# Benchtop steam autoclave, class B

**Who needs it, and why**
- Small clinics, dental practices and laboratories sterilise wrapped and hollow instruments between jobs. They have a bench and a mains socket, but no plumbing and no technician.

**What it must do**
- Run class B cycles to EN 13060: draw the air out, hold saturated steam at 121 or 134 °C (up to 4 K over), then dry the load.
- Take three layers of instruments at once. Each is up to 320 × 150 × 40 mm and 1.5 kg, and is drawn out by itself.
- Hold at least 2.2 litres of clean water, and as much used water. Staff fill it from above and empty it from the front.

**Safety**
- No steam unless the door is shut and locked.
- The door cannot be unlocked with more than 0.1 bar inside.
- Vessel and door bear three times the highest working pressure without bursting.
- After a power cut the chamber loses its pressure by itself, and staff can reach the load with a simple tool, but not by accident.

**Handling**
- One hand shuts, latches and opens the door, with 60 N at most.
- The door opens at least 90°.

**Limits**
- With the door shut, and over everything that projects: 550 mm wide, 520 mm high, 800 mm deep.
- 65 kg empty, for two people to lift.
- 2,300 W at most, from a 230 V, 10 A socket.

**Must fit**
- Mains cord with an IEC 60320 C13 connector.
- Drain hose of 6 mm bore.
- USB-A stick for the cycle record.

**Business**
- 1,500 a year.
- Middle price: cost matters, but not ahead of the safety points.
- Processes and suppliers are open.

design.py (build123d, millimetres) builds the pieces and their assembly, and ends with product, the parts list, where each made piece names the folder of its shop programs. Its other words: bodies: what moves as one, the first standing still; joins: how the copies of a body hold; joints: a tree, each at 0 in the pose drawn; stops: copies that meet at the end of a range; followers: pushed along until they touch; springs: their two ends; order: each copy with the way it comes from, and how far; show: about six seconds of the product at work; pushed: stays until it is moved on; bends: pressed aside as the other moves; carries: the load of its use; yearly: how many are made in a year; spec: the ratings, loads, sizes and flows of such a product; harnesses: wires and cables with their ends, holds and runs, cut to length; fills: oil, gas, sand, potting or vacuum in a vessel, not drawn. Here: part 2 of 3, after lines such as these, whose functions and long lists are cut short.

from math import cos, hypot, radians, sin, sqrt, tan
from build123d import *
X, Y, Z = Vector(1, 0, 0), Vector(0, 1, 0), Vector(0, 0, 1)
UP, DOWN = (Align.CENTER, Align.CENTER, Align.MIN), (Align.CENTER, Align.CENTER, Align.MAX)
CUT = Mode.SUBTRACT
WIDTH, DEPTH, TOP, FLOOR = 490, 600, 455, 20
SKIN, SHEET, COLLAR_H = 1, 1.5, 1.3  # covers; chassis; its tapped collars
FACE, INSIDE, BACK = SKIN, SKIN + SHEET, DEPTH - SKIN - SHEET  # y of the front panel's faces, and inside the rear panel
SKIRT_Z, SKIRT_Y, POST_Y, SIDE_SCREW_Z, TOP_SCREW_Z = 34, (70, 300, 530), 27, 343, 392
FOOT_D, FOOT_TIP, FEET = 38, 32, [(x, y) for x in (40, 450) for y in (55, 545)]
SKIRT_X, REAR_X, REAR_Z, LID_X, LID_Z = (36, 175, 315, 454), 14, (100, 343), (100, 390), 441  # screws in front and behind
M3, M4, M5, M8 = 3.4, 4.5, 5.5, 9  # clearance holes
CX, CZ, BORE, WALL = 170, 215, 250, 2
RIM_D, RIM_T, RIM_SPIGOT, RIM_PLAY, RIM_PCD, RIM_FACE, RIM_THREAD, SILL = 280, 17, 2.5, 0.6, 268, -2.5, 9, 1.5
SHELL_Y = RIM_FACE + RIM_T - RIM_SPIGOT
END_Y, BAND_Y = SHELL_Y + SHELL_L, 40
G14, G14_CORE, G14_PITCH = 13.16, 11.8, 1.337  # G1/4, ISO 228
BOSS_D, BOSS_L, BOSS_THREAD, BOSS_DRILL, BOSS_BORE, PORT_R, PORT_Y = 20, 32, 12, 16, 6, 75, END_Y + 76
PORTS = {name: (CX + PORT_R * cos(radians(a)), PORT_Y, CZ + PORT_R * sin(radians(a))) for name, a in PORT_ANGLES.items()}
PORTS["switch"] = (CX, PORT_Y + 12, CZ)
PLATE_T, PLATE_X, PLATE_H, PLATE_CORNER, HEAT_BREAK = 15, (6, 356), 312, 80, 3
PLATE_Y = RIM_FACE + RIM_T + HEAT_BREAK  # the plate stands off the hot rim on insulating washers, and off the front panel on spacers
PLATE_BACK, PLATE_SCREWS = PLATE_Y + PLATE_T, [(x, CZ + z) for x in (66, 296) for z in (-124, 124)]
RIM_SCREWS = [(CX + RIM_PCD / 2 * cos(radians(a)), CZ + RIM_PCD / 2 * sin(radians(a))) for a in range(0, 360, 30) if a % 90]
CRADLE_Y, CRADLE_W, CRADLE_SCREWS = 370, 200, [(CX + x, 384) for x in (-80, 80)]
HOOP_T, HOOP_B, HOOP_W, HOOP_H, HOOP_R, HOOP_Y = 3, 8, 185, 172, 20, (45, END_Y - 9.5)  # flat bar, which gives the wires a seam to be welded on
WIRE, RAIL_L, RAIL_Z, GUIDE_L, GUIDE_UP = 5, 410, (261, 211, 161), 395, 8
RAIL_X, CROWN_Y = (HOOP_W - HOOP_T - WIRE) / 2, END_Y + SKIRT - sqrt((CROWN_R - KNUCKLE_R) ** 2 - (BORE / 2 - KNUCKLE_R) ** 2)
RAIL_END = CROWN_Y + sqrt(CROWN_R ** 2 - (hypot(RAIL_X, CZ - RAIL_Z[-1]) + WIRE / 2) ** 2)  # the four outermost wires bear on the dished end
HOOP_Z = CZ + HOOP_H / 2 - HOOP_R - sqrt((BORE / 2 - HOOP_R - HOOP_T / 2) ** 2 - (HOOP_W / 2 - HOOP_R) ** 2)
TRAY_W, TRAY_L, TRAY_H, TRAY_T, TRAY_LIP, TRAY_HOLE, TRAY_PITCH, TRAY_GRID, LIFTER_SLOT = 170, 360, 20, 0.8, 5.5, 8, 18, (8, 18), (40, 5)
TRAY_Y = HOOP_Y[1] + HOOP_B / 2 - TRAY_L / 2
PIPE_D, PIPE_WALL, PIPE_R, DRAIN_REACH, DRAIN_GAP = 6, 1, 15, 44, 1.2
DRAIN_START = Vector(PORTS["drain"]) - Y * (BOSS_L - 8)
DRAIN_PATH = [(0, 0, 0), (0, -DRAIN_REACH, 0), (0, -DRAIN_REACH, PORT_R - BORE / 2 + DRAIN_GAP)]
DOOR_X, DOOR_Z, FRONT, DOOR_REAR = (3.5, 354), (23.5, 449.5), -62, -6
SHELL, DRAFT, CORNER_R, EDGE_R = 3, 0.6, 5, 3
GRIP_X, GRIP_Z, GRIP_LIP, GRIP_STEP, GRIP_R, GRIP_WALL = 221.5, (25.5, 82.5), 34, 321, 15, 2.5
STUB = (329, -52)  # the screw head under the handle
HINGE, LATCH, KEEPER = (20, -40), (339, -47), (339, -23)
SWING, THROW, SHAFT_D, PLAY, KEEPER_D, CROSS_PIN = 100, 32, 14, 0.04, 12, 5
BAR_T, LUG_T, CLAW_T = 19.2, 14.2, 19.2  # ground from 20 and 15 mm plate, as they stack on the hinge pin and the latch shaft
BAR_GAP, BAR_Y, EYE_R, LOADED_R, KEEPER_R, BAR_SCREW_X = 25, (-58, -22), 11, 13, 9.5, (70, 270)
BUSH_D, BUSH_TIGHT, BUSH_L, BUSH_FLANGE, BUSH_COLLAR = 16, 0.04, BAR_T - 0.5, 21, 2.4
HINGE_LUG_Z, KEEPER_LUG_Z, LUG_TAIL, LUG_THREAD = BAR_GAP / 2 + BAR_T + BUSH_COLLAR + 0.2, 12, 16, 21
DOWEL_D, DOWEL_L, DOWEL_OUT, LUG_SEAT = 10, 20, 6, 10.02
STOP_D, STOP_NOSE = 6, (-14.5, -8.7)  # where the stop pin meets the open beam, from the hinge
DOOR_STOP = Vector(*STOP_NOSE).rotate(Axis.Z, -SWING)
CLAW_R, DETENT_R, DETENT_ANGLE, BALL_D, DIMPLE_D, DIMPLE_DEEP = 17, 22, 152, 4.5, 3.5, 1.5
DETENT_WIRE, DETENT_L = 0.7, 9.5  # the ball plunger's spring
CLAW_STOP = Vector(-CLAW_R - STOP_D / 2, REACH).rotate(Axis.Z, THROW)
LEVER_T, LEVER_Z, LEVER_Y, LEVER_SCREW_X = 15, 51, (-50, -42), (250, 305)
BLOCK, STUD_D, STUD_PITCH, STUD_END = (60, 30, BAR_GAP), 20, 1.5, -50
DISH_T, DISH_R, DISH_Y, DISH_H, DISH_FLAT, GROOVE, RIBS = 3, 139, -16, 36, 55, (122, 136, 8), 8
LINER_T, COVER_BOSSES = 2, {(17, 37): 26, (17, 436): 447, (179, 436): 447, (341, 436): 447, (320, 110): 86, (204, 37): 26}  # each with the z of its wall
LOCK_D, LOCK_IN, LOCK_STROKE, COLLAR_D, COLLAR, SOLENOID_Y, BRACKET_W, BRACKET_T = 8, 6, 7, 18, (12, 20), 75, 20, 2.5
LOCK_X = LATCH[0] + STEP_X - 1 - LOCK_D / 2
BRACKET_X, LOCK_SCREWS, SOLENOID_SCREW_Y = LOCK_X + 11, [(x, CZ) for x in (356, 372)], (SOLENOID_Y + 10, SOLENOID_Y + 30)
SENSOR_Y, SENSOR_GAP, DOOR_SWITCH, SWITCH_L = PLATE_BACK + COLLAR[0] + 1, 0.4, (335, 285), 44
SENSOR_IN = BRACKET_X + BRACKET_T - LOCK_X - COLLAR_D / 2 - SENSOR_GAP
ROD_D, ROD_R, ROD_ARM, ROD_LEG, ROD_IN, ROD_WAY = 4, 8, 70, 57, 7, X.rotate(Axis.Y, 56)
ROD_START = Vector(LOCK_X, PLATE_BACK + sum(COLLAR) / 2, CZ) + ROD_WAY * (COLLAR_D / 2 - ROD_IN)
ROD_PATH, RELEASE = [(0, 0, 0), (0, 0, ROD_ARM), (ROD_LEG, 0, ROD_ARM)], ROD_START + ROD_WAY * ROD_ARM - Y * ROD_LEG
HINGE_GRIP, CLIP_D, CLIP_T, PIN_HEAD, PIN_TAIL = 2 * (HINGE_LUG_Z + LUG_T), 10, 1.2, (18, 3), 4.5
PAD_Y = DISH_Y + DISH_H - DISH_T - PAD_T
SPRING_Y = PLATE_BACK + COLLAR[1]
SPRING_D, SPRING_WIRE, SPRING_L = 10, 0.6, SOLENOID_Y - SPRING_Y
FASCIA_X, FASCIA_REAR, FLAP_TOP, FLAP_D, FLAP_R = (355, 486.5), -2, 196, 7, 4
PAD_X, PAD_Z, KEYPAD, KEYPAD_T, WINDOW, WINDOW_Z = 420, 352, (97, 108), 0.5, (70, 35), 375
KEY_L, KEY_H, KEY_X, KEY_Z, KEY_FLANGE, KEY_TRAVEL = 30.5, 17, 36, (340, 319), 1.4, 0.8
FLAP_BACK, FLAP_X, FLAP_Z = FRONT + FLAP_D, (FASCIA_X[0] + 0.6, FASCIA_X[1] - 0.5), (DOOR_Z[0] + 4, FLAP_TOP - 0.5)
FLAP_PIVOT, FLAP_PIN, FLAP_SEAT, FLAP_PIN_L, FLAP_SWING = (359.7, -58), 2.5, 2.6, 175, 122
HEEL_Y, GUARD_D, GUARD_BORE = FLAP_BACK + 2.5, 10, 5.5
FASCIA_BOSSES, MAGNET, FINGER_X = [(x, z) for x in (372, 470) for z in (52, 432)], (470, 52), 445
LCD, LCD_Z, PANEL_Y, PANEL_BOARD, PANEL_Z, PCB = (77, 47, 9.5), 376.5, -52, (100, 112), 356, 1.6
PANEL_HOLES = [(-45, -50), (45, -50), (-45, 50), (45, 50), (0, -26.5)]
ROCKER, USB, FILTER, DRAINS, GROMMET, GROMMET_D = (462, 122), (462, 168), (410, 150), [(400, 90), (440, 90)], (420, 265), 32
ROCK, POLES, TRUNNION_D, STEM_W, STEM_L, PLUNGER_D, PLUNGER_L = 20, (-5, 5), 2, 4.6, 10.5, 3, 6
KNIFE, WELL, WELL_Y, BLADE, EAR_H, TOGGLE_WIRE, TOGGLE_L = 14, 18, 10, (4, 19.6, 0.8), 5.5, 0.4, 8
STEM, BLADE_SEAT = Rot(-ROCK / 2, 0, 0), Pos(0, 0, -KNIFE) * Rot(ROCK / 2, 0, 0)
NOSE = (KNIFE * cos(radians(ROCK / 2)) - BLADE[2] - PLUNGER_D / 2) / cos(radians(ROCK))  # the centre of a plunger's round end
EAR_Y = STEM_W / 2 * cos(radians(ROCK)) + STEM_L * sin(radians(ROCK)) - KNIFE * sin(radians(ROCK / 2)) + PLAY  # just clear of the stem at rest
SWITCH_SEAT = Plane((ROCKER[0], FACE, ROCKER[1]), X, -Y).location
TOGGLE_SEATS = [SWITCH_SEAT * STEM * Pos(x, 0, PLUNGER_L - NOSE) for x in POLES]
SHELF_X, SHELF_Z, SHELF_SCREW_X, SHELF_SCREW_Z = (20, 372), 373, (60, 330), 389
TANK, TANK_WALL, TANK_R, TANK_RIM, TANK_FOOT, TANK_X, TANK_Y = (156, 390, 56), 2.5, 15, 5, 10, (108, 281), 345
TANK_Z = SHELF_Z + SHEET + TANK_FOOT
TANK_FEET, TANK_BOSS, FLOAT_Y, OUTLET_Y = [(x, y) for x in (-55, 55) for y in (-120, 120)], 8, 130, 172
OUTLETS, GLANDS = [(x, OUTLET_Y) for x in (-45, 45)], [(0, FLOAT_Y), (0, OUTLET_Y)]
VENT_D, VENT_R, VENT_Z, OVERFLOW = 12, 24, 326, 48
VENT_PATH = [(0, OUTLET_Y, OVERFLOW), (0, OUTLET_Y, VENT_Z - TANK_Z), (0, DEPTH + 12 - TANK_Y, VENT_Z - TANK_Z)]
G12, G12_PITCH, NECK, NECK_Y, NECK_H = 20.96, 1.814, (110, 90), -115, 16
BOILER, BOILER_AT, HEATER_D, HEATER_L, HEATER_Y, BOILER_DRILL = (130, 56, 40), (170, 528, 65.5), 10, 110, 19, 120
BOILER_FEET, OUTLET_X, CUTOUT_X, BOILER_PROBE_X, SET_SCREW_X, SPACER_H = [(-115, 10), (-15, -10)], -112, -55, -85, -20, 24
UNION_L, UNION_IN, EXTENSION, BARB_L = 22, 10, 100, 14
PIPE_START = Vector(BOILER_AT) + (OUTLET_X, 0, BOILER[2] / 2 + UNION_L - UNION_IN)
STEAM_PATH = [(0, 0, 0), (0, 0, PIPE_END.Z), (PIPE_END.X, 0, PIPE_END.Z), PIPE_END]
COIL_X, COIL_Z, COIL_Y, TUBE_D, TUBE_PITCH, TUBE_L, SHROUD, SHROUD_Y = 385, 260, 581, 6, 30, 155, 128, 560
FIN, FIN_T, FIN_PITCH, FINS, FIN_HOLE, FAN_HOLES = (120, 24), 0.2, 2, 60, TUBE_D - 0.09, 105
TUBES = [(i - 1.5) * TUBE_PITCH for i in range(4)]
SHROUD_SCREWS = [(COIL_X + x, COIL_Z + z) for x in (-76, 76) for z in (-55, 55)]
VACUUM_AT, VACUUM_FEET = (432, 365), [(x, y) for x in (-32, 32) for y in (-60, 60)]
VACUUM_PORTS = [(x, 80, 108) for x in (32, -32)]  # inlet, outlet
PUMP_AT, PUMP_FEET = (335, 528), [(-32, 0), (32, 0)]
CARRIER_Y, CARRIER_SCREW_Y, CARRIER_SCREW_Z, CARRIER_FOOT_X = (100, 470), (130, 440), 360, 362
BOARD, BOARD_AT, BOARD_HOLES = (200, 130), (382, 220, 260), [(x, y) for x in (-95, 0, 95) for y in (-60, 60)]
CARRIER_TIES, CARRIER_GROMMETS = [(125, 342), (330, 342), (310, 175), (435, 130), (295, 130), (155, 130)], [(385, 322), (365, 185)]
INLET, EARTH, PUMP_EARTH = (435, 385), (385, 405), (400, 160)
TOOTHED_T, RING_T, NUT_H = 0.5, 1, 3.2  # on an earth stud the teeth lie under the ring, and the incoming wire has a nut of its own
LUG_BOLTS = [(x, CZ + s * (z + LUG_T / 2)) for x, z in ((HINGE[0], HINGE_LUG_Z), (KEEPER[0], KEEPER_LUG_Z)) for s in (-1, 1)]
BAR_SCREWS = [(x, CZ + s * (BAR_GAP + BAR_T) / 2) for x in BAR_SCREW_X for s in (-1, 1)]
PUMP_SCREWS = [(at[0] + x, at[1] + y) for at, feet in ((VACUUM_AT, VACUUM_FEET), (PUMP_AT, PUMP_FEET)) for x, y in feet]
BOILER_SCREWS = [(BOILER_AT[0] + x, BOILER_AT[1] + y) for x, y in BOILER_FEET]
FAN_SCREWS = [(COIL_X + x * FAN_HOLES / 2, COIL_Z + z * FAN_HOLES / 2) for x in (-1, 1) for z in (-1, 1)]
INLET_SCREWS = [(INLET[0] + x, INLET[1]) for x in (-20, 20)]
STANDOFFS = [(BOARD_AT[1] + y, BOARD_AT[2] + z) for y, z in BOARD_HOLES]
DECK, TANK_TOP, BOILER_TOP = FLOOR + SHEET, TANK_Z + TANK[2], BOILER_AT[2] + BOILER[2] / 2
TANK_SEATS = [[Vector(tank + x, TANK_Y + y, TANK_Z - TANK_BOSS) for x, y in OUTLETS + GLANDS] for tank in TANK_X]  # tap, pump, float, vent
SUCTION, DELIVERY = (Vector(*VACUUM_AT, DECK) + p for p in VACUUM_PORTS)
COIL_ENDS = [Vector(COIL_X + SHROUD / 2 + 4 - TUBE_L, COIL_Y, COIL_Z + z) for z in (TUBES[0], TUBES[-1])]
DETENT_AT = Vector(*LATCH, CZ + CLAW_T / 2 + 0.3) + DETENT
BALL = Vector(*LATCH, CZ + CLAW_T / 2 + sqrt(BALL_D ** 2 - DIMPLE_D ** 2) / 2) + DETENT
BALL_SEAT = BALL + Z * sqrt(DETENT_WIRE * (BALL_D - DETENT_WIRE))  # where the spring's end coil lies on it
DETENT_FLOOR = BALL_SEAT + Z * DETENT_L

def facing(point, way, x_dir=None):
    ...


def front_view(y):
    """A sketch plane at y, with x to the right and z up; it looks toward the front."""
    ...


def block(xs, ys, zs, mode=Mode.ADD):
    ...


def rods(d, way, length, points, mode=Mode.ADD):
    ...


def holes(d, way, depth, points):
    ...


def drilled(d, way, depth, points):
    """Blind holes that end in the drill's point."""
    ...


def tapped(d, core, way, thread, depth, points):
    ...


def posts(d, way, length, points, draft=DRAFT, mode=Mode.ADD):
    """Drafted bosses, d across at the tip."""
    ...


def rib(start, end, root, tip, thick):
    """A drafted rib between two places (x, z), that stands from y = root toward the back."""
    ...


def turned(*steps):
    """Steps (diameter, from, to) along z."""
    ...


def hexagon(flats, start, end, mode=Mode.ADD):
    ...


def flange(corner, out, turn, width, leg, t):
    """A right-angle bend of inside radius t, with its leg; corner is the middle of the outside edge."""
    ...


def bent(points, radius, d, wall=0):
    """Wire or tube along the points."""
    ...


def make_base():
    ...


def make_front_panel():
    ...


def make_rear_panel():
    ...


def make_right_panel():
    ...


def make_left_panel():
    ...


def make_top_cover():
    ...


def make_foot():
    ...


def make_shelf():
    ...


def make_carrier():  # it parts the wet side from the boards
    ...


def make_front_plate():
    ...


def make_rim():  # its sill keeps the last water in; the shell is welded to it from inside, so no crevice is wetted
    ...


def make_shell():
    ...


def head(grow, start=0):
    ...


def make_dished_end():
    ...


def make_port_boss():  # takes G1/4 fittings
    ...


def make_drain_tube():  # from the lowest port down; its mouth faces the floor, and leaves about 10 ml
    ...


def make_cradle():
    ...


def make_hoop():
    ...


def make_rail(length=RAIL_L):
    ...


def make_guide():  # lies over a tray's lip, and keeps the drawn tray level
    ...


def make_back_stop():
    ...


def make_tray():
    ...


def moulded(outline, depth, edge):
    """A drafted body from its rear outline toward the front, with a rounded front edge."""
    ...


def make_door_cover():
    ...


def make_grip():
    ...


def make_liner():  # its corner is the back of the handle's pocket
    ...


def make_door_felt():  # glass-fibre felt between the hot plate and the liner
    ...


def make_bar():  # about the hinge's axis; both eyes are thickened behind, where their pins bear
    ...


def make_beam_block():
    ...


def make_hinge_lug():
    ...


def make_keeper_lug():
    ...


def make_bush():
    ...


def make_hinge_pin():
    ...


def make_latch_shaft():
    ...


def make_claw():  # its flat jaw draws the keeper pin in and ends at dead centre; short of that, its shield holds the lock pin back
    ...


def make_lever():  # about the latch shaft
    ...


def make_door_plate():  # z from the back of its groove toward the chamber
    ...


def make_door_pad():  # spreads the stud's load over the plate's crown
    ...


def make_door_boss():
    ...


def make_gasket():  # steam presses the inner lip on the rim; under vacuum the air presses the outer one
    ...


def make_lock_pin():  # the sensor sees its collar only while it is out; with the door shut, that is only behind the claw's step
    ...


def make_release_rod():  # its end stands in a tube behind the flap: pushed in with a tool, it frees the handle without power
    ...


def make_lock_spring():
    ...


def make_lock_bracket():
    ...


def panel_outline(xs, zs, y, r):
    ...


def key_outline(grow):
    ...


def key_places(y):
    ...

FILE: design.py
def fascia_body():
    with BuildPart() as part:
        add(moulded(panel_outline(FASCIA_X, DOOR_Z, FASCIA_REAR, CORNER_R), FASCIA_REAR - FRONT, EDGE_R))
        with BuildSketch(Plane.YZ):  # the flap's room
            Polygon((FRONT, FLAP_Z[0] - 0.6), (FLAP_BACK, FLAP_Z[0] - 0.4), (FLAP_BACK, FLAP_TOP), (FRONT, FLAP_TOP + 0.2), align=None)
        extrude(amount=WIDTH, mode=CUT)
        block((0, FASCIA_X[0] + 4), (FLAP_BACK, HEEL_Y), (FLAP_Z[0] - 0.4, FLAP_TOP), CUT)  # and its heel's
        posts(24, Y, HEEL_Y - FLAP_BACK, [(RELEASE.X, FLAP_BACK, RELEASE.Z)], 10, CUT)
        extrude(panel_outline((PAD_X - KEYPAD[0] / 2 - 0.2, PAD_X + KEYPAD[0] / 2 + 0.2), (PAD_Z - KEYPAD[1] / 2 - 0.2, PAD_Z + KEYPAD[1] / 2 + 0.2), FRONT, 3.2), -KEYPAD_T, mode=CUT)
        holes(6.1, Y, 3, [(MAGNET[0], FLAP_BACK, MAGNET[1])])
    return part.part


def make_fascia(drilled_out=True):
    with BuildPart() as part:
        add(fascia_body())
        xs, inner = (FASCIA_X[0] + SHELL, FASCIA_X[1] - SHELL), FRONT + SHELL
        add(moulded(panel_outline(xs, (FLAP_TOP + 2.2, DOOR_Z[1] - SHELL), FASCIA_REAR, 2), FASCIA_REAR - inner, 1), mode=CUT)
        extrude(panel_outline(xs, (DOOR_Z[0] + SHELL, FLAP_TOP + 0.55), FASCIA_REAR, 2), FASCIA_REAR - FLAP_BACK, taper=DRAFT, mode=CUT)
        # A finger slot that reaches forward under the flap's edge, and bosses
        with BuildSketch(Plane.XY.offset(DOOR_Z[0])), Locations((FINGER_X, FRONT + EDGE_R)):
            Polygon((-15, 0), (15, 0), (17, 64), (-17, 64), align=None)
        extrude(amount=SHELL + 1, mode=CUT)
        for x, z in FASCIA_BOSSES:
            root, wall = (inner, DOOR_Z[1] - SHELL) if z > FLAP_TOP else (FLAP_BACK, DOOR_Z[0] + SHELL)
            posts(10, Y, FACE - root, [(x, root, z)])
            rib((x, z), (x, wall), root, -8, 2.2)
            holes(6, -Y, 9, [(x, FACE, z)])
            posts(5, -Y, FACE - 9 - root, [(x, FACE - 9, z)], mode=CUT)
        # A tube round the release rod, so that only a tool can draw the lock pin
        posts(GUARD_D, Y, FASCIA_REAR - HEEL_Y, [(RELEASE.X, HEEL_Y, RELEASE.Z)])
        rib((RELEASE.X, RELEASE.Z), (xs[0], RELEASE.Z), HEEL_Y, -8, 2.2)
        posts(GUARD_BORE, -Y, FASCIA_REAR - HEEL_Y, [(RELEASE.X, FASCIA_REAR, RELEASE.Z)], mode=CUT)
        holes(6.1, Y, 3, [(MAGNET[0], FLAP_BACK, MAGNET[1])])
        seats = [(PAD_X + x, inner, PANEL_Z + z) for x, z in PANEL_HOLES]
        posts(6, Y, PANEL_Y - inner, seats)
        holes(2.4, Y, PANEL_Y - inner, seats)
        block((PAD_X - LCD[0] / 2 - 0.3, PAD_X + LCD[0] / 2 + 0.3), (FRONT, inner), (LCD_Z - LCD[1] / 2 - 0.3, LCD_Z + LCD[1] / 2 + 0.3), CUT)
        for place in key_places(inner):
            extrude(place * key_outline(0), SHELL, mode=CUT)
        if drilled_out:
            drilled(FLAP_SEAT, Z, FLAP_TOP + 4 - DOOR_Z[0], [(*FLAP_PIVOT, DOOR_Z[0])])
    return part.part


def flap_body():
    with BuildPart() as part:
        with BuildSketch(front_view(FLAP_BACK)), Locations((sum(FLAP_X) / 2, sum(FLAP_Z) / 2)):
            Rectangle(FLAP_X[1] - FLAP_X[0], FLAP_Z[1] - FLAP_Z[0])
        extrude(amount=FLAP_D, taper=DRAFT)
        fillet(part.faces().sort_by(Axis.Y)[0].edges().filter_by(Axis.Z), FLAP_R)
    return part.part


def make_flap(drilled_out=True):
    with BuildPart() as part:
        add(flap_body())
        # Hollow back, knuckles, magnet's seat and pivot
        w = 2.4
        extrude(panel_outline((FLAP_X[0] + w, FLAP_X[1] - w), (FLAP_Z[0] + w, FLAP_Z[1] - w), FLAP_BACK, 1), FLAP_D - w, taper=DRAFT, mode=CUT)
        for z in (FLAP_Z[0] + 6, FLAP_Z[1] - 6):
            rib((FLAP_X[0] + w, z), (FLAP_X[0] + 14, z), FRONT + w, FLAP_BACK, 1.8)
        posts(9, Y, FLAP_D - w - 0.3, [(MAGNET[0], FRONT + w, MAGNET[1])])
        for d, deep in ((6.1, 3), (5, FLAP_D - w - 0.3)):
            holes(d, -Y, deep, [(MAGNET[0], FLAP_BACK - 0.3, MAGNET[1])])
        if drilled_out:
            holes(FLAP_PIN + 0.2, Z, TOP, [FLAP_PIVOT])
    return part.part


def make_flap_pin():
    with BuildPart() as part:
        turned((FLAP_PIN, 0, FLAP_PIN_L))
    return part.part


def make_keypad():
    with BuildPart() as part:
        with BuildSketch():
            RectangleRounded(*KEYPAD, 3)
            with Locations((0, WINDOW_Z - PAD_Z)):
                RectangleRounded(*WINDOW, 0.5, mode=CUT)
            with Locations(*[Location((-s * KEY_X, z - PAD_Z), 90 - 90 * s) for z in KEY_Z for s in (1, -1)]):
                add(key_outline(0), mode=CUT)
        extrude(amount=KEYPAD_T)
    return part.part


def key_body():
    with BuildPart() as part:
        extrude(key_outline(-0.5), SHELL + 1, taper=1)
        fillet(part.faces().sort_by(Axis.Z)[-1].edges(), 0.6)
        extrude(key_outline(1), -KEY_FLANGE)
    return part.part


def make_key():
    with BuildPart() as part:
        add(key_body())
        extrude(Pos(0, 0, -KEY_FLANGE) * key_outline(-1.8), SHELL - 0.5 + KEY_FLANGE, taper=1, mode=CUT)  # hollow, with a stem
        posts(2.4, -Z, SHELL + 1.5, [(KEY_L / 2, 0, SHELL - 0.5)], 1)
    return part.part


def board(size, points):
    with BuildPart() as part:
        with BuildSketch():
            Rectangle(*size)
            with Locations(*points):
                Circle(1.6, mode=CUT)
        extrude(amount=PCB)
    return part.part


def make_panel_board():
    return board(PANEL_BOARD, PANEL_HOLES)


def make_control_board():
    return board(BOARD, BOARD_HOLES)


# ---- Water and steam
def tank_form(inset):
    with BuildPart() as part:
        with BuildSketch(Plane.XY.offset(TANK[2])):
            RectangleRounded(TANK[0] - 2 * inset, TANK[1] - 2 * inset, TANK_R - inset)
        extrude(amount=inset - TANK[2], taper=2)
        fillet(part.faces().sort_by(Axis.Z)[0].edges(), 5 - inset)
    return part.part


def tank_rim(z, thick):
    with BuildSketch(Plane.XY.offset(z)) as outline:
        RectangleRounded(TANK[0] + 2 * TANK_RIM, TANK[1] + 2 * TANK_RIM, TANK_R + TANK_RIM)
    extrude(outline.sketch, thick)


def tank_body():
    with BuildPart() as part:
        add(tank_form(0))
        tank_rim(TANK[2], -TANK_WALL)
        posts(8.5, -Z, TANK_FOOT, TANK_FEET, 1)
        holes(3.1, -Z, TANK_FOOT, TANK_FEET)
        posts(G14 + 6, -Z, TANK_BOSS, OUTLETS, 1)
        posts(G12 + 6, -Z, TANK_BOSS, GLANDS, 1)
    return part.part


def make_tank():
    with BuildPart() as part:
        add(tank_body())
        add(tank_form(TANK_WALL), mode=CUT)
        for d, points in ((G14, OUTLETS), (G12, GLANDS)):  # G1/4 for the hose fittings, G1/2 for float switch and vent pipe
            holes(d, -Z, TANK_BOSS + TANK_WALL, [(x, y, TANK_WALL) for x, y in points])
    return part.part


def neck(inset, z, high, mode=Mode.ADD, y=NECK_Y):
    with BuildSketch(Plane.XY.offset(z)) as outline, Locations((0, y)):
        RectangleRounded(NECK[0] - 2 * inset, NECK[1] - 2 * inset, TANK_R - inset)
    extrude(outline.sketch, high, taper=1, mode=mode)


def filler_top_body():
    with BuildPart() as part:
        tank_rim(0, TANK_WALL)
        neck(0, TANK_WALL, NECK_H - TANK_WALL)
    return part.part


def make_filler_top():
    with BuildPart() as part:
        add(filler_top_body())
        neck(TANK_WALL - 0.1, 0, NECK_H, CUT)
    return part.part


def make_closed_top():
    with BuildPart() as part:
        tank_rim(0, 2)
    return part.part


def make_vent_pipe():  # leads a tank's air, vapour and overflow out at the back
    return bent(VENT_PATH, VENT_R, VENT_D, PIPE_WALL)


def lid_body():
    with BuildPart() as part:
        neck(-4, 0, TANK_WALL, y=0)
        with BuildSketch(Plane.XY.offset(TANK_WALL)):
            SlotOverall(60, 2.6)
        extrude(amount=12, taper=1)
    return part.part


def make_lid():
    with BuildPart() as part:
        neck(3.2, 0, -8, y=0)
        neck(5.2, -8, 8, CUT, y=0)
        add(lid_body())
    return part.part


def make_boiler():  # the flash steam generator; x = 0 is the end with its inlet and heaters
    with BuildPart() as part:
        Box(*BOILER, align=(Align.MAX, Align.CENTER, Align.CENTER))
        top = BOILER[2] / 2
        tapped(G14, G14_CORE, -X, BOSS_THREAD, BOILER_DRILL, [(0, 0, 0)])
        tapped(G14, G14_CORE, -Z, 11, top, [(OUTLET_X, 0, top)])
        drilled(HEATER_D, -X, HEATER_L + 3, [(0, s * HEATER_Y, 0) for s in (-1, 1)])
        holes(4, -Z, top, [(SET_SCREW_X, s * HEATER_Y, top) for s in (-1, 1)])
        tapped(4, 3.3, -Z, 8, 10, [(x, 0, top) for x in (CUTOUT_X, BOILER_PROBE_X)])
        tapped(5, 4.2, Z, 11, 12.5, [(x, y, -top) for x, y in BOILER_FEET])
    return part.part


def make_steam_pipe():
    return bent(STEAM_PATH, PIPE_R, PIPE_D, PIPE_WALL)


def make_hairpin():
    with BuildPart() as part:
        with BuildLine() as path:
            r = TUBE_PITCH / 2
            Line((-TUBE_L, -r), (0, -r))
            ThreePointArc((0, -r), (r, 0), (0, r))
            Line((0, r), (-TUBE_L, r))
        with BuildSketch(Plane((-TUBE_L, -r), z_dir=X)):
            Circle(TUBE_D / 2)
            Circle(TUBE_D / 2 - 1, mode=CUT)
        sweep(path=path.wire())
    return part.part


def make_fins():
    with BuildPart() as part:
        with Locations(*[(0, 0, i * FIN_PITCH) for i in range(FINS)]):
            Box(*FIN, FIN_T, align=UP)
        length, points = (FINS - 1) * FIN_PITCH + FIN_T, [(x, 0) for x in TUBES]
        rods(FIN_HOLE + 2 * FIN_T, Z, length, points)
        holes(FIN_HOLE, Z, length, points)
    return part.part


def make_shroud():
    with BuildPart() as part:
        half, wide = SHROUD / 2, SHROUD - 4 * SHEET
        block((-wide / 2, wide / 2), (SHROUD_Y, SHROUD_Y + SHEET), (-wide / 2, wide / 2))
        for s in (-1, 1):
            flange((0, SHROUD_Y, s * half), Z * s, Y, wide, BACK - SHROUD_Y - 0.5, SHEET)
            flange((s * half, SHROUD_Y, 0), X * s, Y, wide, BACK - SHROUD_Y - 2 * SHEET, SHEET)
            flange((s * (half - SHEET), BACK, 0), Y, X * s, wide, 21, SHEET)
        holes(112, Y, SHEET, [(0, SHROUD_Y, 0)])
        for y, points in ((SHROUD_Y, FAN_SCREWS), (BACK - SHEET, SHROUD_SCREWS)):
            holes(3.2, Y, SHEET, [(x - COIL_X, y, z - COIL_Z) for x, z in points])
        holes(TUBE_D + 0.2, X, SHROUD, [(-half, COIL_Y, z) for z in TUBES])
    return part.part


# ---- Bought parts. A threaded one has its seat at z = 0 and its thread toward -z.
def stepped(*steps, flats=None, bores=()):
    with BuildPart() as part:
        turned(*steps)
        if flats:
            hexagon(*flats)
        for d, start, end in bores:
            holes(d, Z, end - start, [(0, 0, start)])
    return part.part


def sleeve(d, bore, length):
    return stepped((d, 0, length), bores=[(bore, 0, length)])


def pan_screw(d, length, head_d, high):
    with BuildPart() as part:
        turned((head_d, 0, high))
        fillet(part.edges().sort_by(Axis.Z)[-1], 0.55 * high)
        turned((d, -length, 0))
        with Locations(Pos(0, 0, high), Location((0, 0, high), 90)):
            Box(0.55 * head_d, 0.2 * d, high, mode=CUT)
    return part.part


def cap_screw(d, length, head_d, key):
    with BuildPart() as part:
        turned((d, -length, 0), (head_d, 0, d))
        hexagon(key, d / 2, d, CUT)
    return part.part


def nut(d, flats, high):
    return stepped(flats=(flats, 0, high), bores=[(d, 0, high)])


def float_switch(level):
    return stepped((G12, -10, 0), (6, -level - 24, -10), (17, -level - 16, -level), flats=(24, 0, 6))


def make_neck_seal():  # keeps spilt water out of the cabinet; squeezed from 15 to 11
    with BuildPart() as part:
        with BuildSketch():
            RectangleRounded(NECK[0] + 20, NECK[1] + 20, TANK_R + 10)
            RectangleRounded(NECK[0] + 4, NECK[1] + 4, TANK_R + 2, mode=CUT)
        extrude(amount=-15)
    return part.part


def make_clip():
    with BuildPart() as part:
        add(sleeve(20, CLIP_D, CLIP_T))
        block((0, 10), (-4.2, 4.2), (0, CLIP_T), CUT)
    return part.part


def barbs(way, points):
    """Tails for a hose of 6 mm bore, with two crests."""
    rods(6, way, BARB_L, points)
    with Locations(*[facing(Vector(p) + way * (BARB_L - back), way) for p in points for back in (4.5, 9)]):
        Cone(3.6, 3, 4.5, align=UP)


def barbed(body, z):
    with BuildPart() as part:
        add(body)
        barbs(Z, [(0, 0, z)])
        holes(4, -Z, BARB_L + z + 9, [(0, 0, z + BARB_L)])
    return part.part


def make_valve(coil=True, branch=False):
    with BuildPart() as part:
        turned((G14, -9, 0))
        block((-11, 11), (-11, 11), (0, 34))
        barbs(Z, [(0, 0, 34)])
        if coil:
            rods(12, X, 40, [(10, 0, 17)])
            block((14, 46), (-14, 14), (3, 31))
        if branch:
            barbs(-X, [(-11, 0, 17)])
    return part.part


def make_strainer():  # a slit sleeve of springy mesh, which stands on the floor round the tube's mouth
    with BuildPart() as part:
        add(stepped((12, 0, 22), bores=[(11, 0, 20), (PIPE_D, 20, 22)]))
        block((0, 6), (-0.2, 0.2), (0, 22), CUT)
    return part.part


def make_safety_valve():
    with BuildPart() as part:
        add(stepped((G14, -9, 0), (18, 8, 46), (4, 46, 54), flats=(19, 0, 8)))
        holes(5, X, 18, [(-9, 0, 40)])  # it blows off here, behind the rear panel
        with Locations(facing((0, 0, 60), Y)):
            Torus(8, 1)
    return part.part


def make_band():
    with BuildPart() as part:
        add(sleeve(BORE + 2 * WALL + 6, BORE + 2 * WALL, 300))
        block((BORE / 2 + WALL + 1, 152), (-22, 22), (265, 295))
    return part.part


def make_blanket():
    with BuildPart() as part:
        add(head(WALL + 20, BAND_Y - END_Y))
        add(head(WALL + 3, BAND_Y - END_Y), mode=CUT)
        holes(36, Z, 90, [(x - CX, CZ - z, 0) for x, _, z in PORTS.values()])
        block((100, 160), (-23, 23), (304 - END_Y, 336 - END_Y), CUT)
        block((-CRADLE_W / 2 - 1, CRADLE_W / 2 + 1), (89, 160), (CRADLE_Y - 1 - END_Y, CRADLE_Y + 3 - END_Y), CUT)
    return part.part


def make_jacket():
    with BuildPart() as part:
        (length, wide, high), t = BOILER, 8
        block((-length - t, 0), (-wide / 2 - t, wide / 2 + t), (-high / 2 - t, high / 2 + t))
        block((-length, 0), (-wide / 2, wide / 2), (-high / 2, high / 2), CUT)
        block((OUTLET_X - 13, CUTOUT_X + 13), (-13, 13), (0, high), CUT)
        holes(13, -Z, high, BOILER_FEET)
    return part.part


def make_vacuum_pump():
    with BuildPart() as part:
        rods(20, Z, 15, VACUUM_FEET)
        block((-42, 42), (-72, 72), (15, 19))
        rods(80, Y, 105, [(0, -85, 58)])
        block((-42, 42), (20, 80), (19, 122))
        holes(G14, -Y, 11, VACUUM_PORTS)
        holes(4, Z, 8, VACUUM_FEET)
    return part.part


def make_water_pump():
    with BuildPart() as part:
        high = BOILER_AT[2] - FLOOR - SHEET
        for x, _ in PUMP_FEET:
            block((x - 6, x + 6), (-15, 15), (0, high + 14))
        block((-24, 24), (-22, 22), (high - 22, high + 22))
        rods(18, X, 84, [(-42, 0, high)])
        for way in (X, -X):
            barbs(way, [way * (55 - BARB_L) + Z * high])
        holes(4, Z, 8, PUMP_FEET)
    return part.part


def make_fan():
    with BuildPart() as part:
        with BuildSketch():
            RectangleRounded(120, 120, 6)
            Circle(57, mode=CUT)
            with GridLocations(FAN_HOLES, FAN_HOLES, 2, 2):
                Circle(M4 / 2, mode=CUT)
        extrude(amount=25)
        turned((42, 0, 23))
        with PolarLocations(38, 4, 45):
            Box(42, 4, 2.5, align=UP)
        with Locations((0, 0, 14)), PolarLocations(37, 7):
            Box(36, 24, 1.5, rotation=(35, 0, 0))
    return part.part


def make_return_bend():
    with BuildPart() as part:
        r = TUBE_PITCH / 2
        with BuildSketch(Plane.YZ), Locations((r, 0)):
            Circle(TUBE_D / 2 + 1)
            Circle(TUBE_D / 2 - 1, mode=CUT)
        revolve(axis=Axis.Z, revolution_arc=180)
        rods(TUBE_D + 2, X, 8, [(0, -r), (0, r)])
        holes(TUBE_D + 0.1, X, 8, [(0, -r), (0, r)])
    return part.part


def make_solenoid():
    with BuildPart() as part:
        block((-11, 11), (-13, 13), (0, 40))
        holes(8.2, Z, 18, [(0, 0, 0)])
        holes(3, -X, 5, [(11, 0, y - SOLENOID_Y) for y in SOLENOID_SCREW_Y])
    return part.part


def make_power_switch():
    with BuildPart() as part:
        block((-12.5, 12.5), (-16, 16), (0, 2))
        block((-11, 11), (-15, 15), (-22, 0))
        with BuildSketch(Plane.YZ):  # snap barbs
            Polygon((-15.5, -SHEET), (-15, -9), (15, -9), (15.5, -SHEET), align=None)
        extrude(amount=4, both=True)
        with BuildSketch(Plane.YZ):  # the rocker stops on the two ledges
            Polygon((-13, 2), (-13, -3.95), (-WELL_Y, -3.95), (-WELL_Y, -WELL), (WELL_Y, -WELL), (WELL_Y, -3), (13, -3), (13, 2), align=None)
        extrude(amount=9.2, both=True, mode=CUT)
        holes(TRUNNION_D + 0.1, X, 20.4, [(-10.2, 0, 0)])
        # Each pole's knife edge, rest, fixed contact and two horns that locate its blade, in one with the case
        with BuildSketch(*[Plane.YZ.offset(x) for x in POLES]):
            Polygon((-1.5, -WELL), (1.5, -WELL), (0, -KNIFE), align=None)
            for s in (-1, 1):
                with Locations(Location((0, -KNIFE), -s * ROCK / 2) * Pos(s * WELL_Y, 0)):
                    Rectangle(2, 4, align=(Align.CENTER, Align.MAX))
        extrude(amount=BLADE[0] / 2, both=True)
        rods(1, Z, WELL - KNIFE + 1, [(x + s * BLADE[0] / 2, 0, -WELL) for x in POLES for s in (-1, 1)])
    return part.part


def make_rocker():
    with BuildPart() as part:
        with BuildSketch(Plane.YZ):
            Polygon((-11.5, 0), (0, -3), (11.5, -3), (11.5, 3), (0, 4.5), (-10.5, 7.5), align=None)
        extrude(amount=9, both=True)
        rods(TRUNNION_D, X, 20, [(-10, 0, 0)])
        with Locations(STEM):
            Box(16, STEM_W, STEM_L, align=DOWN)
            holes(PLUNGER_D + 0.1, Z, STEM_L - NOSE + PLUNGER_L + TOGGLE_L, [(x, 0, -STEM_L) for x in POLES])
    return part.part


def make_rocker_plunger():  # from its spring's seat
    with BuildPart() as part:
        turned((PLUNGER_D, -PLUNGER_L, 0))
        with Locations((0, 0, -PLUNGER_L)):
            Sphere(PLUNGER_D / 2)
    return part.part


def make_contact_blade():  # it tips as the plunger passes its knife edge; if the contacts stick, the rocker's stem drives it by its ears
    with BuildPart() as part:
        Box(*BLADE, align=UP)
        for s in (-1, 1):
            block((-BLADE[0] / 2, BLADE[0] / 2), (s * EAR_Y, s * (EAR_Y + BLADE[2])), (0, EAR_H))
            holes(1.4, Z, BLADE[2], [(s * BLADE[0] / 2, 0)])
    return part.part


def make_inlet():  # IEC 60320 C14, with a fuse drawer
    with BuildPart() as part:
        block((-24, 24), (-17, 17), (0, 3))
        block((-13.8, 13.8), (-15.8, 15.8), (-22, 0))
        block((-12.2, 12.2), (-3, 13.3), (-14, 3), CUT)
        for x, y, length in ((-7, 3, 12), (7, 3, 12), (0, 7, 15)):
            block((x - 1, x + 1), (y - 2, y + 2), (-14, length - 14))
        holes(M3, Z, 3, [(x - INLET[0], 0) for x, _ in INLET_SCREWS])
    return part.part


def make_usb_socket():  # USB type A, 12.5 x 5.1
    with BuildPart() as part:
        turned((16, -18, 0), (20, 0, 3))
        block((-6.25, 6.25), (-2.55, 2.55), (-6, 3), CUT)
        block((-5.55, 5.55), (0.3, 2.1), (-6, 2.5))
    return part.part


def cuboid(*size):
    with BuildPart() as part:
        Box(*size, align=UP)
    return part.part


if __name__ == "__main__":
    here, axis = Location(), lambda y: facing((CX, y, CZ), Y, X)
    hinge, latch, boiler = Vector(*HINGE, CZ), Vector(*LATCH, CZ), Vector(BOILER_AT)
    m3, m4, m5, m5_cap, m8 = pan_screw(3, 6, 5.6, 2.4), pan_screw(4, 8, 8, 3.1), pan_screw(5, 12, 9.5, 3.7), cap_screw(5, 25, 8.5, 4), cap_screw(8, 35, 13, 6)
    foot, bar, bush, hinge_lug, keeper_lug, boss = make_foot(), make_bar(), make_bush(), make_hinge_lug(), make_keeper_lug(), make_port_boss()
    hoop, rail, guide, tray, tank, key, hairpin, valve = make_hoop(), make_rail(), make_guide(), make_tray(), make_tank(), make_key(), make_hairpin(), make_valve()
    vent, nipple = make_vent_pipe(), barbed(stepped((G14, -9, 0), flats=(17, 0, 6)), 6)
    union = stepped((G14, -9, 0), (12, 6, 10), (14, 10, UNION_L), flats=(17, 0, 6), bores=[(4, -9, UNION_L), (PIPE_D, UNION_L - UNION_IN, UNION_L)])
    stop_pin, cross_pin, magnet = stepped((STOP_D, 0, 30)), sleeve(CROSS_PIN, 3, 20), stepped((6, 0, 3))
    heater, toothed = stepped((HEATER_D, -HEATER_L, 0), (8, 0, 4)), pan_screw(4, 7.5, 8, 3.6)
    coupling = stepped((12, -12, 0), (16, 4, 16), (6, -26, -12), flats=(17, 0, 4), bores=[(8, 4, 16)])
    grommet = stepped((36, -1.5, 0), (GROMMET_D, 0, SHEET), (36, SHEET, SHEET + 1.5), bores=[(28, -1.5, SHEET + 1.5)])
    earth_seats = facing((EARTH[0], BACK, EARTH[1]), -Y), facing((SHELF_X[1] + SHEET, *PUMP_EARTH), X)
    tact, tact_stem = stepped((7, 0, 3.5), bores=[(3.6, 2.5 - KEY_TRAVEL, 3.5)]), stepped((3.5, 2.5, 5))  # the key holds it 0.5 in
    assembly = Compound(children=[
        here * make_base(),  # Base-1
        *[Pos(x, y) * foot for x, y in FEET],  # Foot
        *[Pos(x, y, 12) * sleeve(10, 5.3, 1) for x, y in FEET],  # Foot washer
        *[facing((x, y, 12), -Z) * m5 for x, y in FEET],  # Foot screw
        here * make_front_panel(),  # Front panel-1
        *[facing((x, FACE, SKIRT_Z), -Y) * toothed for x in SKIRT_X],  # Front screw
        here * make_front_plate(),  # Front plate-1
        *[facing((x, INSIDE, z), Y) * sleeve(10, 4.3, PLATE_Y - INSIDE) for x, z in PLATE_SCREWS],  # Plate spacer
        *[facing((x, FACE, z), -Y) * pan_screw(4, 25, 8, 3.6) for x, z in PLATE_SCREWS],  # Plate screw
        *[facing((x, PLATE_Y - DOWEL_OUT, z), Y) * sleeve(DOWEL_D, 8.4, DOWEL_L) for x, z in LUG_BOLTS],  # Hollow dowel
        *[facing((x, PLATE_Y, z), -Y) * sleeve(12, 5.3, HEAT_BREAK) for x, z in RIM_SCREWS],  # Insulating washer
        here * make_cradle(),  # Cradle-1
        *[Pos(x, y, DECK + SHEET) * m4 for x, y in CRADLE_SCREWS],  # Cradle screw
        axis(RIM_FACE) * make_rim(),  # Rim-1
        axis(SHELL_Y) * make_shell(),  # Shell-1
        axis(END_Y) * make_dished_end(),  # Dished end-1
        *[facing(p, Y) * boss for p in PORTS.values()],  # Port boss
        Pos(DRAIN_START) * make_drain_tube(),  # Drain tube-1

        facing(DRAIN_START + DRAIN_PATH[-1] - Z, Z, Y) * make_strainer(),  # Strainer-1
        *[facing((x, PLATE_BACK, z), Y) * m5_cap for x, z in RIM_SCREWS],  # Rim screw
        axis(BAND_Y) * make_band(),  # Heating band-1
        axis(END_Y) * make_blanket(),  # Blanket-1
        *[Pos(CX, y, HOOP_Z) * hoop for y in HOOP_Y],  # Rack hoop
        *[facing((CX + s * RAIL_X, RAIL_END, z), -Y, X * s) * rail for z in RAIL_Z for s in (-1, 1)],  # Rack rail
        *[facing((CX + s * RAIL_X, RAIL_END, z + GUIDE_UP), -Y, X * s) * guide for z in RAIL_Z for s in (-1, 1)],  # Rack guide
        Pos(CX, HOOP_Y[1] + (HOOP_B + WIRE) / 2, HOOP_Z - (HOOP_H + HOOP_T) / 2) * make_back_stop(),  # Back stop-1
        *[Pos(CX, TRAY_Y, z + WIRE / 2 - TRAY_H) * tray for z in RAIL_Z],  # Tray
        facing(PORTS["safety"], Y) * stepped((G14, -9, 0), flats=(17, 0, EXTENSION), bores=[(8, -9, EXTENSION), (G14, EXTENSION - 11, EXTENSION)]),  # Extension-1
        facing(Vector(PORTS["safety"]) + Y * EXTENSION, Y, Z) * make_safety_valve(),  # Safety valve-1
        facing(PORTS["switch"], Y) * stepped((G14, -9, 0), (22, 8, 36), flats=(22, 0, 8)),  # Pressure switch-1
        facing(PORTS["pressure"], Y) * stepped((G14, -9, 0), (20, 8, 48), flats=(19, 0, 8)),  # Pressure sensor-1
        facing(PORTS["probe"], Y) * stepped((G14, -9, 0), (4, -55, -9), (8, 8, 24), flats=(17, 0, 8)),  # Chamber probe-1
        *[facing(PORTS[name], Y, X) * valve for name in ("air", "drain")],  # Valve
        facing(boiler + X * 26, X, Z) * valve,  # Feed valve-1
        facing(PORTS["steam"], Y) * union,  # Union-1
        Pos(boiler + (OUTLET_X, 0, BOILER[2] / 2)) * union,  # Union-2
        Pos(PIPE_START) * make_steam_pipe(),  # Steam pipe-1
        Pos(boiler) * make_boiler(),  # Generator block-1
        Pos(boiler) * make_jacket(),  # Generator jacket-1
        *[facing(boiler + Y * s * HEATER_Y, X) * heater for s in (-1, 1)],  # Cartridge heater
        *[Pos(boiler + (SET_SCREW_X, s * HEATER_Y, HEATER_D / 2 + 12)) * stepped((4, -12, 0)) for s in (-1, 1)],  # Heater set screw
        Pos(boiler + (CUTOUT_X, 0, BOILER[2] / 2)) * stepped((4, -6, 0), (16, 4, 16), flats=(17, 0, 4)),  # Cut-out-1
        Pos(boiler + (BOILER_PROBE_X, 0, BOILER[2] / 2)) * stepped((4, -6, 0), (5, 5, 16), flats=(8, 0, 5)),  # Generator probe-1
        facing(boiler, X, Z) * stepped((G14, -9, 0), flats=(19, 0, 26), bores=[(G14, 16, 26)]),  # Check valve-1
        *[Pos(x, y, DECK) * sleeve(12, 5.3, SPACER_H) for x, y in BOILER_SCREWS],  # Generator spacer
        *[facing((x, y, FLOOR), -Z) * cap_screw(5, 35, 8.5, 4) for x, y in BOILER_SCREWS],  # Generator screw
        Pos(*VACUUM_AT, DECK) * make_vacuum_pump(),  # Vacuum pump-1
        facing(SUCTION, Y, Z) * make_valve(branch=True),  # Changeover valve-1
        facing(DELIVERY, Y, Z) * make_valve(coil=False, branch=True),  # Tee-1
        Pos(*PUMP_AT, DECK) * make_water_pump(),  # Water pump-1
        *[facing((x, y, FLOOR), -Z) * toothed for x, y in PUMP_SCREWS],  # Pump screw
        *[Pos(*HINGE, CZ + z) * bar for z in (-BAR_GAP / 2 - BAR_T, BAR_GAP / 2)],  # Beam bar
        Pos(CX, BAR_Y[1] - BLOCK[1] / 2, CZ) * make_beam_block(),  # Beam block-1
        *[facing(hinge + Z * s * (BAR_GAP / 2 + BAR_T), Z * s) * bush for s in (-1, 1)],  # Bush
        *[facing(latch + Z * s * BAR_GAP / 2, -Z * s) * bush for s in (-1, 1)],  # Bush
        *[Pos(hinge + Z * z) * hinge_lug for z in (-HINGE_LUG_Z - LUG_T, HINGE_LUG_Z)],  # Hinge lug
        *[Pos(hinge + DOOR_STOP + Z * z) * stop_pin for z in (-HINGE_GRIP / 2, HINGE_GRIP / 2 - 30)],  # Stop pin
        Pos(latch + CLAW_STOP - Z * (BAR_GAP / 2 + 15)) * stop_pin,  # Stop pin-3
        Pos(hinge + Z * HINGE_GRIP / 2) * make_hinge_pin(),  # Hinge pin-1
        Pos(hinge - Z * (HINGE_GRIP / 2 + 0.2 + CLIP_T)) * make_clip(),  # Hinge clip-1
        *[Pos(*KEEPER, CZ + z) * keeper_lug for z in (-KEEPER_LUG_Z - LUG_T, KEEPER_LUG_Z)],  # Keeper lug
        Pos(*KEEPER, CZ - 27.5) * stepped((KEEPER_D, 0, 55)),  # Keeper pin-1
        *[facing((x, PLATE_BACK, z), Y) * sleeve(16, 8.4, 1.6) for x, z in LUG_BOLTS],  # Lug washer
        *[facing((x, PLATE_BACK + 1.6, z), Y) * m8 for x, z in LUG_BOLTS],  # Lug bolt
        Pos(*LATCH, LEVER_Z) * make_latch_shaft(),  # Latch shaft-1
        Pos(latch - Z * (BAR_GAP / 2 - BUSH_COLLAR)) * sleeve(20, SHAFT_D, 0.5),  # Claw shim-1
        Pos(latch) * make_claw(),  # Claw-1
        Pos(*LATCH, LEVER_Z) * make_lever(),  # Lever-1
        facing(latch - X * 10, X) * cross_pin,  # Cross pin-1
        facing((LATCH[0], LATCH[1] - 10, LEVER_Z + LEVER_T / 2), Y) * cross_pin,  # Cross pin-2
        Pos(DETENT_AT) * stepped((8, 0, 16), bores=[(BALL_D + 0.1, 0, DETENT_FLOOR.Z - DETENT_AT.Z)]),  # Detent-1
        Pos(BALL) * Sphere(BALL_D / 2),  # Detent ball-1
        Pos(BALL_SEAT) * sleeve(BALL_D, BALL_D - 2 * DETENT_WIRE, DETENT_L),  # Detent spring-1
        here * make_grip(),  # Grip-1
        *[facing((x, LEVER_Y[1], LEVER_Z + LEVER_T / 2), Y) * pan_screw(3.5, 16, 6.6, 2.9) for x in LEVER_SCREW_X],  # Grip screw
        facing((*STUB, GRIP_Z[0]), -Z) * pan_screw(3, 30, 5.6, 2.4),  # Heel screw-1
        here * make_door_cover(),  # Door cover-1
        here * make_liner(),  # Liner-1
        *[facing((x, BAR_Y[1] + LINER_T, z), Y) * m4 for x, z in BAR_SCREWS],  # Liner screw
        *[facing((x, BAR_Y[1] + LINER_T, z), Y) * pan_screw(4.2, 13, 8, 3.5) for x, z in COVER_BOSSES],  # Door screw
        axis(BAR_Y[1] + LINER_T) * make_door_felt(),  # Door felt-1
        axis(DISH_Y) * make_door_plate(),  # Door plate-1
        axis(PAD_Y) * make_door_pad(),  # Door pad-1
        axis(PAD_Y) * make_door_boss(),  # Door boss-1
        facing((CX + STUD_D / 2 + 20, BAR_Y[1] - BLOCK[1] / 2, CZ), X) * stepped((6, -20, 0)),  # Boss set screw-1
        axis(DISH_Y + DISH_T) * make_gasket(),  # Gasket-1
        facing((LOCK_X, PLATE_BACK, CZ), Y, ROD_WAY) * make_lock_pin(),  # Lock pin-1
        facing(ROD_START, ROD_WAY, -Y) * make_release_rod(),  # Release rod-1
        facing((LOCK_X, SPRING_Y, CZ), Y) * make_lock_spring(),  # Lock spring-1
        facing((LOCK_X, SPRING_Y, CZ), Y) * stepped((8, 0, SPRING_L + 18 - LOCK_STROKE), bores=[(4, 0, 10)]),  # Solenoid plunger-1
        facing((LOCK_X, SOLENOID_Y, CZ), Y, X) * make_solenoid(),  # Solenoid-1
        here * make_lock_bracket(),  # Lock bracket-1
        *[facing((BRACKET_X + BRACKET_T, y, CZ), X) * m3 for y in SOLENOID_SCREW_Y],  # Solenoid screw
        *[facing((x, PLATE_BACK + BRACKET_T, z), Y) * m4 for x, z in LOCK_SCREWS],  # Lock screw
        facing((BRACKET_X + BRACKET_T, SENSOR_Y, CZ), X) * stepped((8, -SENSOR_IN, 24)),  # Lock sensor-1
        facing((BRACKET_X + BRACKET_T, SENSOR_Y, CZ), X) * nut(8, 13, 4),  # Sensor nut-1
        facing((DOOR_SWITCH[0], PLATE_BACK, DOOR_SWITCH[1]), Y) * stepped((12, -SWITCH_L, 0), (18, 0, 24), bores=[(6.2, -SWITCH_L, 16 - SWITCH_L)]),  # Door switch-1
        facing((DOOR_SWITCH[0], BAR_Y[1] + LINER_T, DOOR_SWITCH[1]), Y) * stepped((6, 0, 24)),  # Switch plunger-1
        here * make_shelf(),  # Shelf-1
        *[facing((x, y, SHELF_SCREW_Z), way) * m4 for y, way in ((FACE, -Y), (BACK + SHEET, Y)) for x in SHELF_SCREW_X],  # Shelf screw
        *[Pos(x, TANK_Y, TANK_Z) * tank for x in TANK_X],  # Tank
        Pos(TANK_X[0], TANK_Y, TANK_TOP) * make_closed_top(),  # Closed top-1
        Pos(TANK_X[1], TANK_Y, TANK_TOP) * make_filler_top(),  # Filler top-1
        Pos(TANK_X[1], TANK_Y + NECK_Y, TANK_TOP + NECK_H) * make_lid(),  # Tank lid-1
        facing(TANK_SEATS[0][2], -Z) * float_switch(32),  # High float switch-1
        facing(TANK_SEATS[1][2], -Z) * float_switch(16),  # Low float switch-1
        *[facing(seat, -Z) * nipple for seat in (TANK_SEATS[0][0], *TANK_SEATS[1][:2])],  # Hose nipple
        facing(TANK_SEATS[0][1], -Z) * barbed(stepped((G14, -9, 0), flats=(17, 0, 24)), 24),  # Waste check valve-1
        *[facing(seats[3], -Z) * stepped((G12, -10, 0), (22, 7, 22), flats=(24, 0, 7), bores=[(VENT_D, -10, 22)]) for seats in TANK_SEATS],  # Pipe gland
        *[Pos(x, TANK_Y, TANK_Z) * vent for x in TANK_X],  # Vent pipe
        *[facing((at + x, TANK_Y + y, SHELF_Z), -Z) * pan_screw(3.9, 9.5, 7.4, 3.2) for at in TANK_X for x, y in TANK_FEET],  # Tank screw
        here * make_carrier(),  # Carrier-1
        *[Pos(CARRIER_FOOT_X, y, DECK + SHEET) * m4 for y in CARRIER_SCREW_Y],  # Carrier screw
        *[facing((SHELF_X[1] + SHEET, y, CARRIER_SCREW_Z), X) * m4 for y in CARRIER_SCREW_Y],  # Carrier screw
        *[facing((SHELF_X[1], y, z), X) * sleeve(4.2, 3, 10) for y, z in STANDOFFS],  # Stand-off
        facing(BOARD_AT, X, Y) * make_control_board(),  # Control board-1
        *[facing((BOARD_AT[0] + PCB, y, z), X) * m3 for y, z in STANDOFFS],  # Board screw
        here * make_rear_panel(),  # Rear panel-1
        *[facing((x, BACK + SHEET, SKIRT_Z), Y) * toothed for x in SKIRT_X],  # Rear screw
        *[facing((x, BACK + SHEET, z), Y) * pan_screw(4.2, 9.5, 8, 3.5) for x, z in SHROUD_SCREWS],  # Shroud screw
        Pos(COIL_X, 0, COIL_Z) * make_shroud(),  # Shroud-1
        facing((COIL_X - FINS * FIN_PITCH / 2 + 1, COIL_Y, COIL_Z), X, Z) * make_fins(),  # Fins-1
        *[facing((COIL_X + SHROUD / 2 + 4, COIL_Y, COIL_Z + s * TUBE_PITCH), Y, X) * hairpin for s in (-1, 1)],  # Hairpin
        facing((COIL_X + SHROUD / 2 + 4 - TUBE_L, COIL_Y, COIL_Z), Y, X) * make_return_bend(),  # Return bend-1
        *[facing(p, -X) * barbed(stepped((9, -6, 2), bores=[(TUBE_D + 0.1, -6, 0)]), 2) for p in COIL_ENDS],  # Hose tail
        facing((COIL_X, SHROUD_Y, COIL_Z), -Y, X) * make_fan(),  # Fan-1
        *[facing((x, SHROUD_Y - 25, z), -Y) * pan_screw(4.2, 32, 8, 3.5) for x, z in FAN_SCREWS],  # Fan screw
        facing((INLET[0], BACK + SHEET, INLET[1]), Y, -X) * make_inlet(),  # Mains inlet-1
        *[facing((x, BACK + SHEET + 3, z), Y) * m3 for x, z in INLET_SCREWS],  # Inlet screw
        facing((EARTH[0], BACK + SHEET, EARTH[1]), -Y) * stepped((4, 0, 16)),  # Earth stud-1
        facing((SHELF_X[1], *PUMP_EARTH), X) * stepped((4, 0, 16)),  # Earth stud-2
        *[place * sleeve(8, 4.3, TOOTHED_T) for place in earth_seats],  # Toothed washer
        *[place * Pos(0, 0, TOOTHED_T + RING_T) * nut(4, 7, NUT_H) for place in (*earth_seats, earth_seats[0] * Pos(0, 0, NUT_H + RING_T))],  # Earth nut
        SWITCH_SEAT * make_power_switch(),  # Power switch-1
        SWITCH_SEAT * make_rocker(),  # Rocker-1
        *[place * make_rocker_plunger() for place in TOGGLE_SEATS],  # Rocker plunger
        *[place * sleeve(PLUNGER_D, PLUNGER_D - 2 * TOGGLE_WIRE, TOGGLE_L) for place in TOGGLE_SEATS],  # Rocker spring
        *[SWITCH_SEAT * BLADE_SEAT * Pos(x, 0) * make_contact_blade() for x in POLES],  # Contact blade
        *[facing((x, FACE, z), -Y) * coupling for x, z in DRAINS],  # Drain coupling
        facing((FILTER[0], FACE, FILTER[1]), -Y) * stepped((12, -12, 0), (6, -26, -12), flats=(17, 0, 10), bores=[(9.73, 1, 10)]),  # Filter socket-1
        facing((FILTER[0], FACE - 10, FILTER[1]), -Y) * stepped((9.73, -8, 0), (14, 0, 6), (50, 6, 20), (10, 20, 26)),  # Air filter-1
        *[facing((x, INSIDE, z), Y) * nut(12, 18, 6) for x, z in (*DRAINS, FILTER)],  # Bulkhead nut
        facing((USB[0], FACE, USB[1]), -Y, X) * make_usb_socket(),  # USB socket-1
        facing((USB[0], INSIDE, USB[1]), Y) * nut(16, 24, 8),  # Socket nut-1
        facing((GROMMET[0], FACE, GROMMET[1]), Y) * grommet,  # Grommet-1
        *[facing((SHELF_X[1], y, z), X) * grommet for y, z in CARRIER_GROMMETS],  # Grommet
        here * make_fascia(),  # Fascia-1
        *[facing((x, FACE, z), Y) * stepped((6, -8, 0), bores=[(5, -8, 0)]) for x, z in FASCIA_BOSSES],  # Insert
        *[facing((x, INSIDE, z), Y) * pan_screw(5, 10, 9.5, 3.7) for x, z in FASCIA_BOSSES],  # Fascia screw
        here * make_flap(),  # Flap-1
        Pos(*FLAP_PIVOT, DOOR_Z[0] + 0.7) * make_flap_pin(),  # Flap pin-1
        *[facing((MAGNET[0], y, MAGNET[1]), Y) * magnet for y in (FLAP_BACK, FLAP_BACK - 3.3)],  # Magnet
        facing((PAD_X, FRONT + KEYPAD_T, PAD_Z), -Y, X) * make_keypad(),  # Keypad-1
        *[place * key for place in key_places(FRONT + SHELL)],  # Key
        facing((PAD_X, PANEL_Y + PCB, PANEL_Z), -Y, X) * make_panel_board(),  # Panel board-1
        facing((PAD_X, PANEL_Y, LCD_Z), -Y, X) * cuboid(*LCD),  # Display-1
        *[place * Pos(KEY_L / 2, 0) * tact for place in key_places(PANEL_Y)],  # Key switch
        *[place * Pos(KEY_L / 2, 0) * tact_stem for place in key_places(PANEL_Y)],  # Switch stem
        *[facing((PAD_X + x, PANEL_Y + PCB, PANEL_Z + z), Y) * pan_screw(3, 8, 5.7, 2.5) for x, z in PANEL_HOLES],  # Panel screw
        here * make_left_panel(),  # Left panel-1
        here * make_right_panel(),  # Right panel-1
        here * make_top_cover(),  # Top cover-1
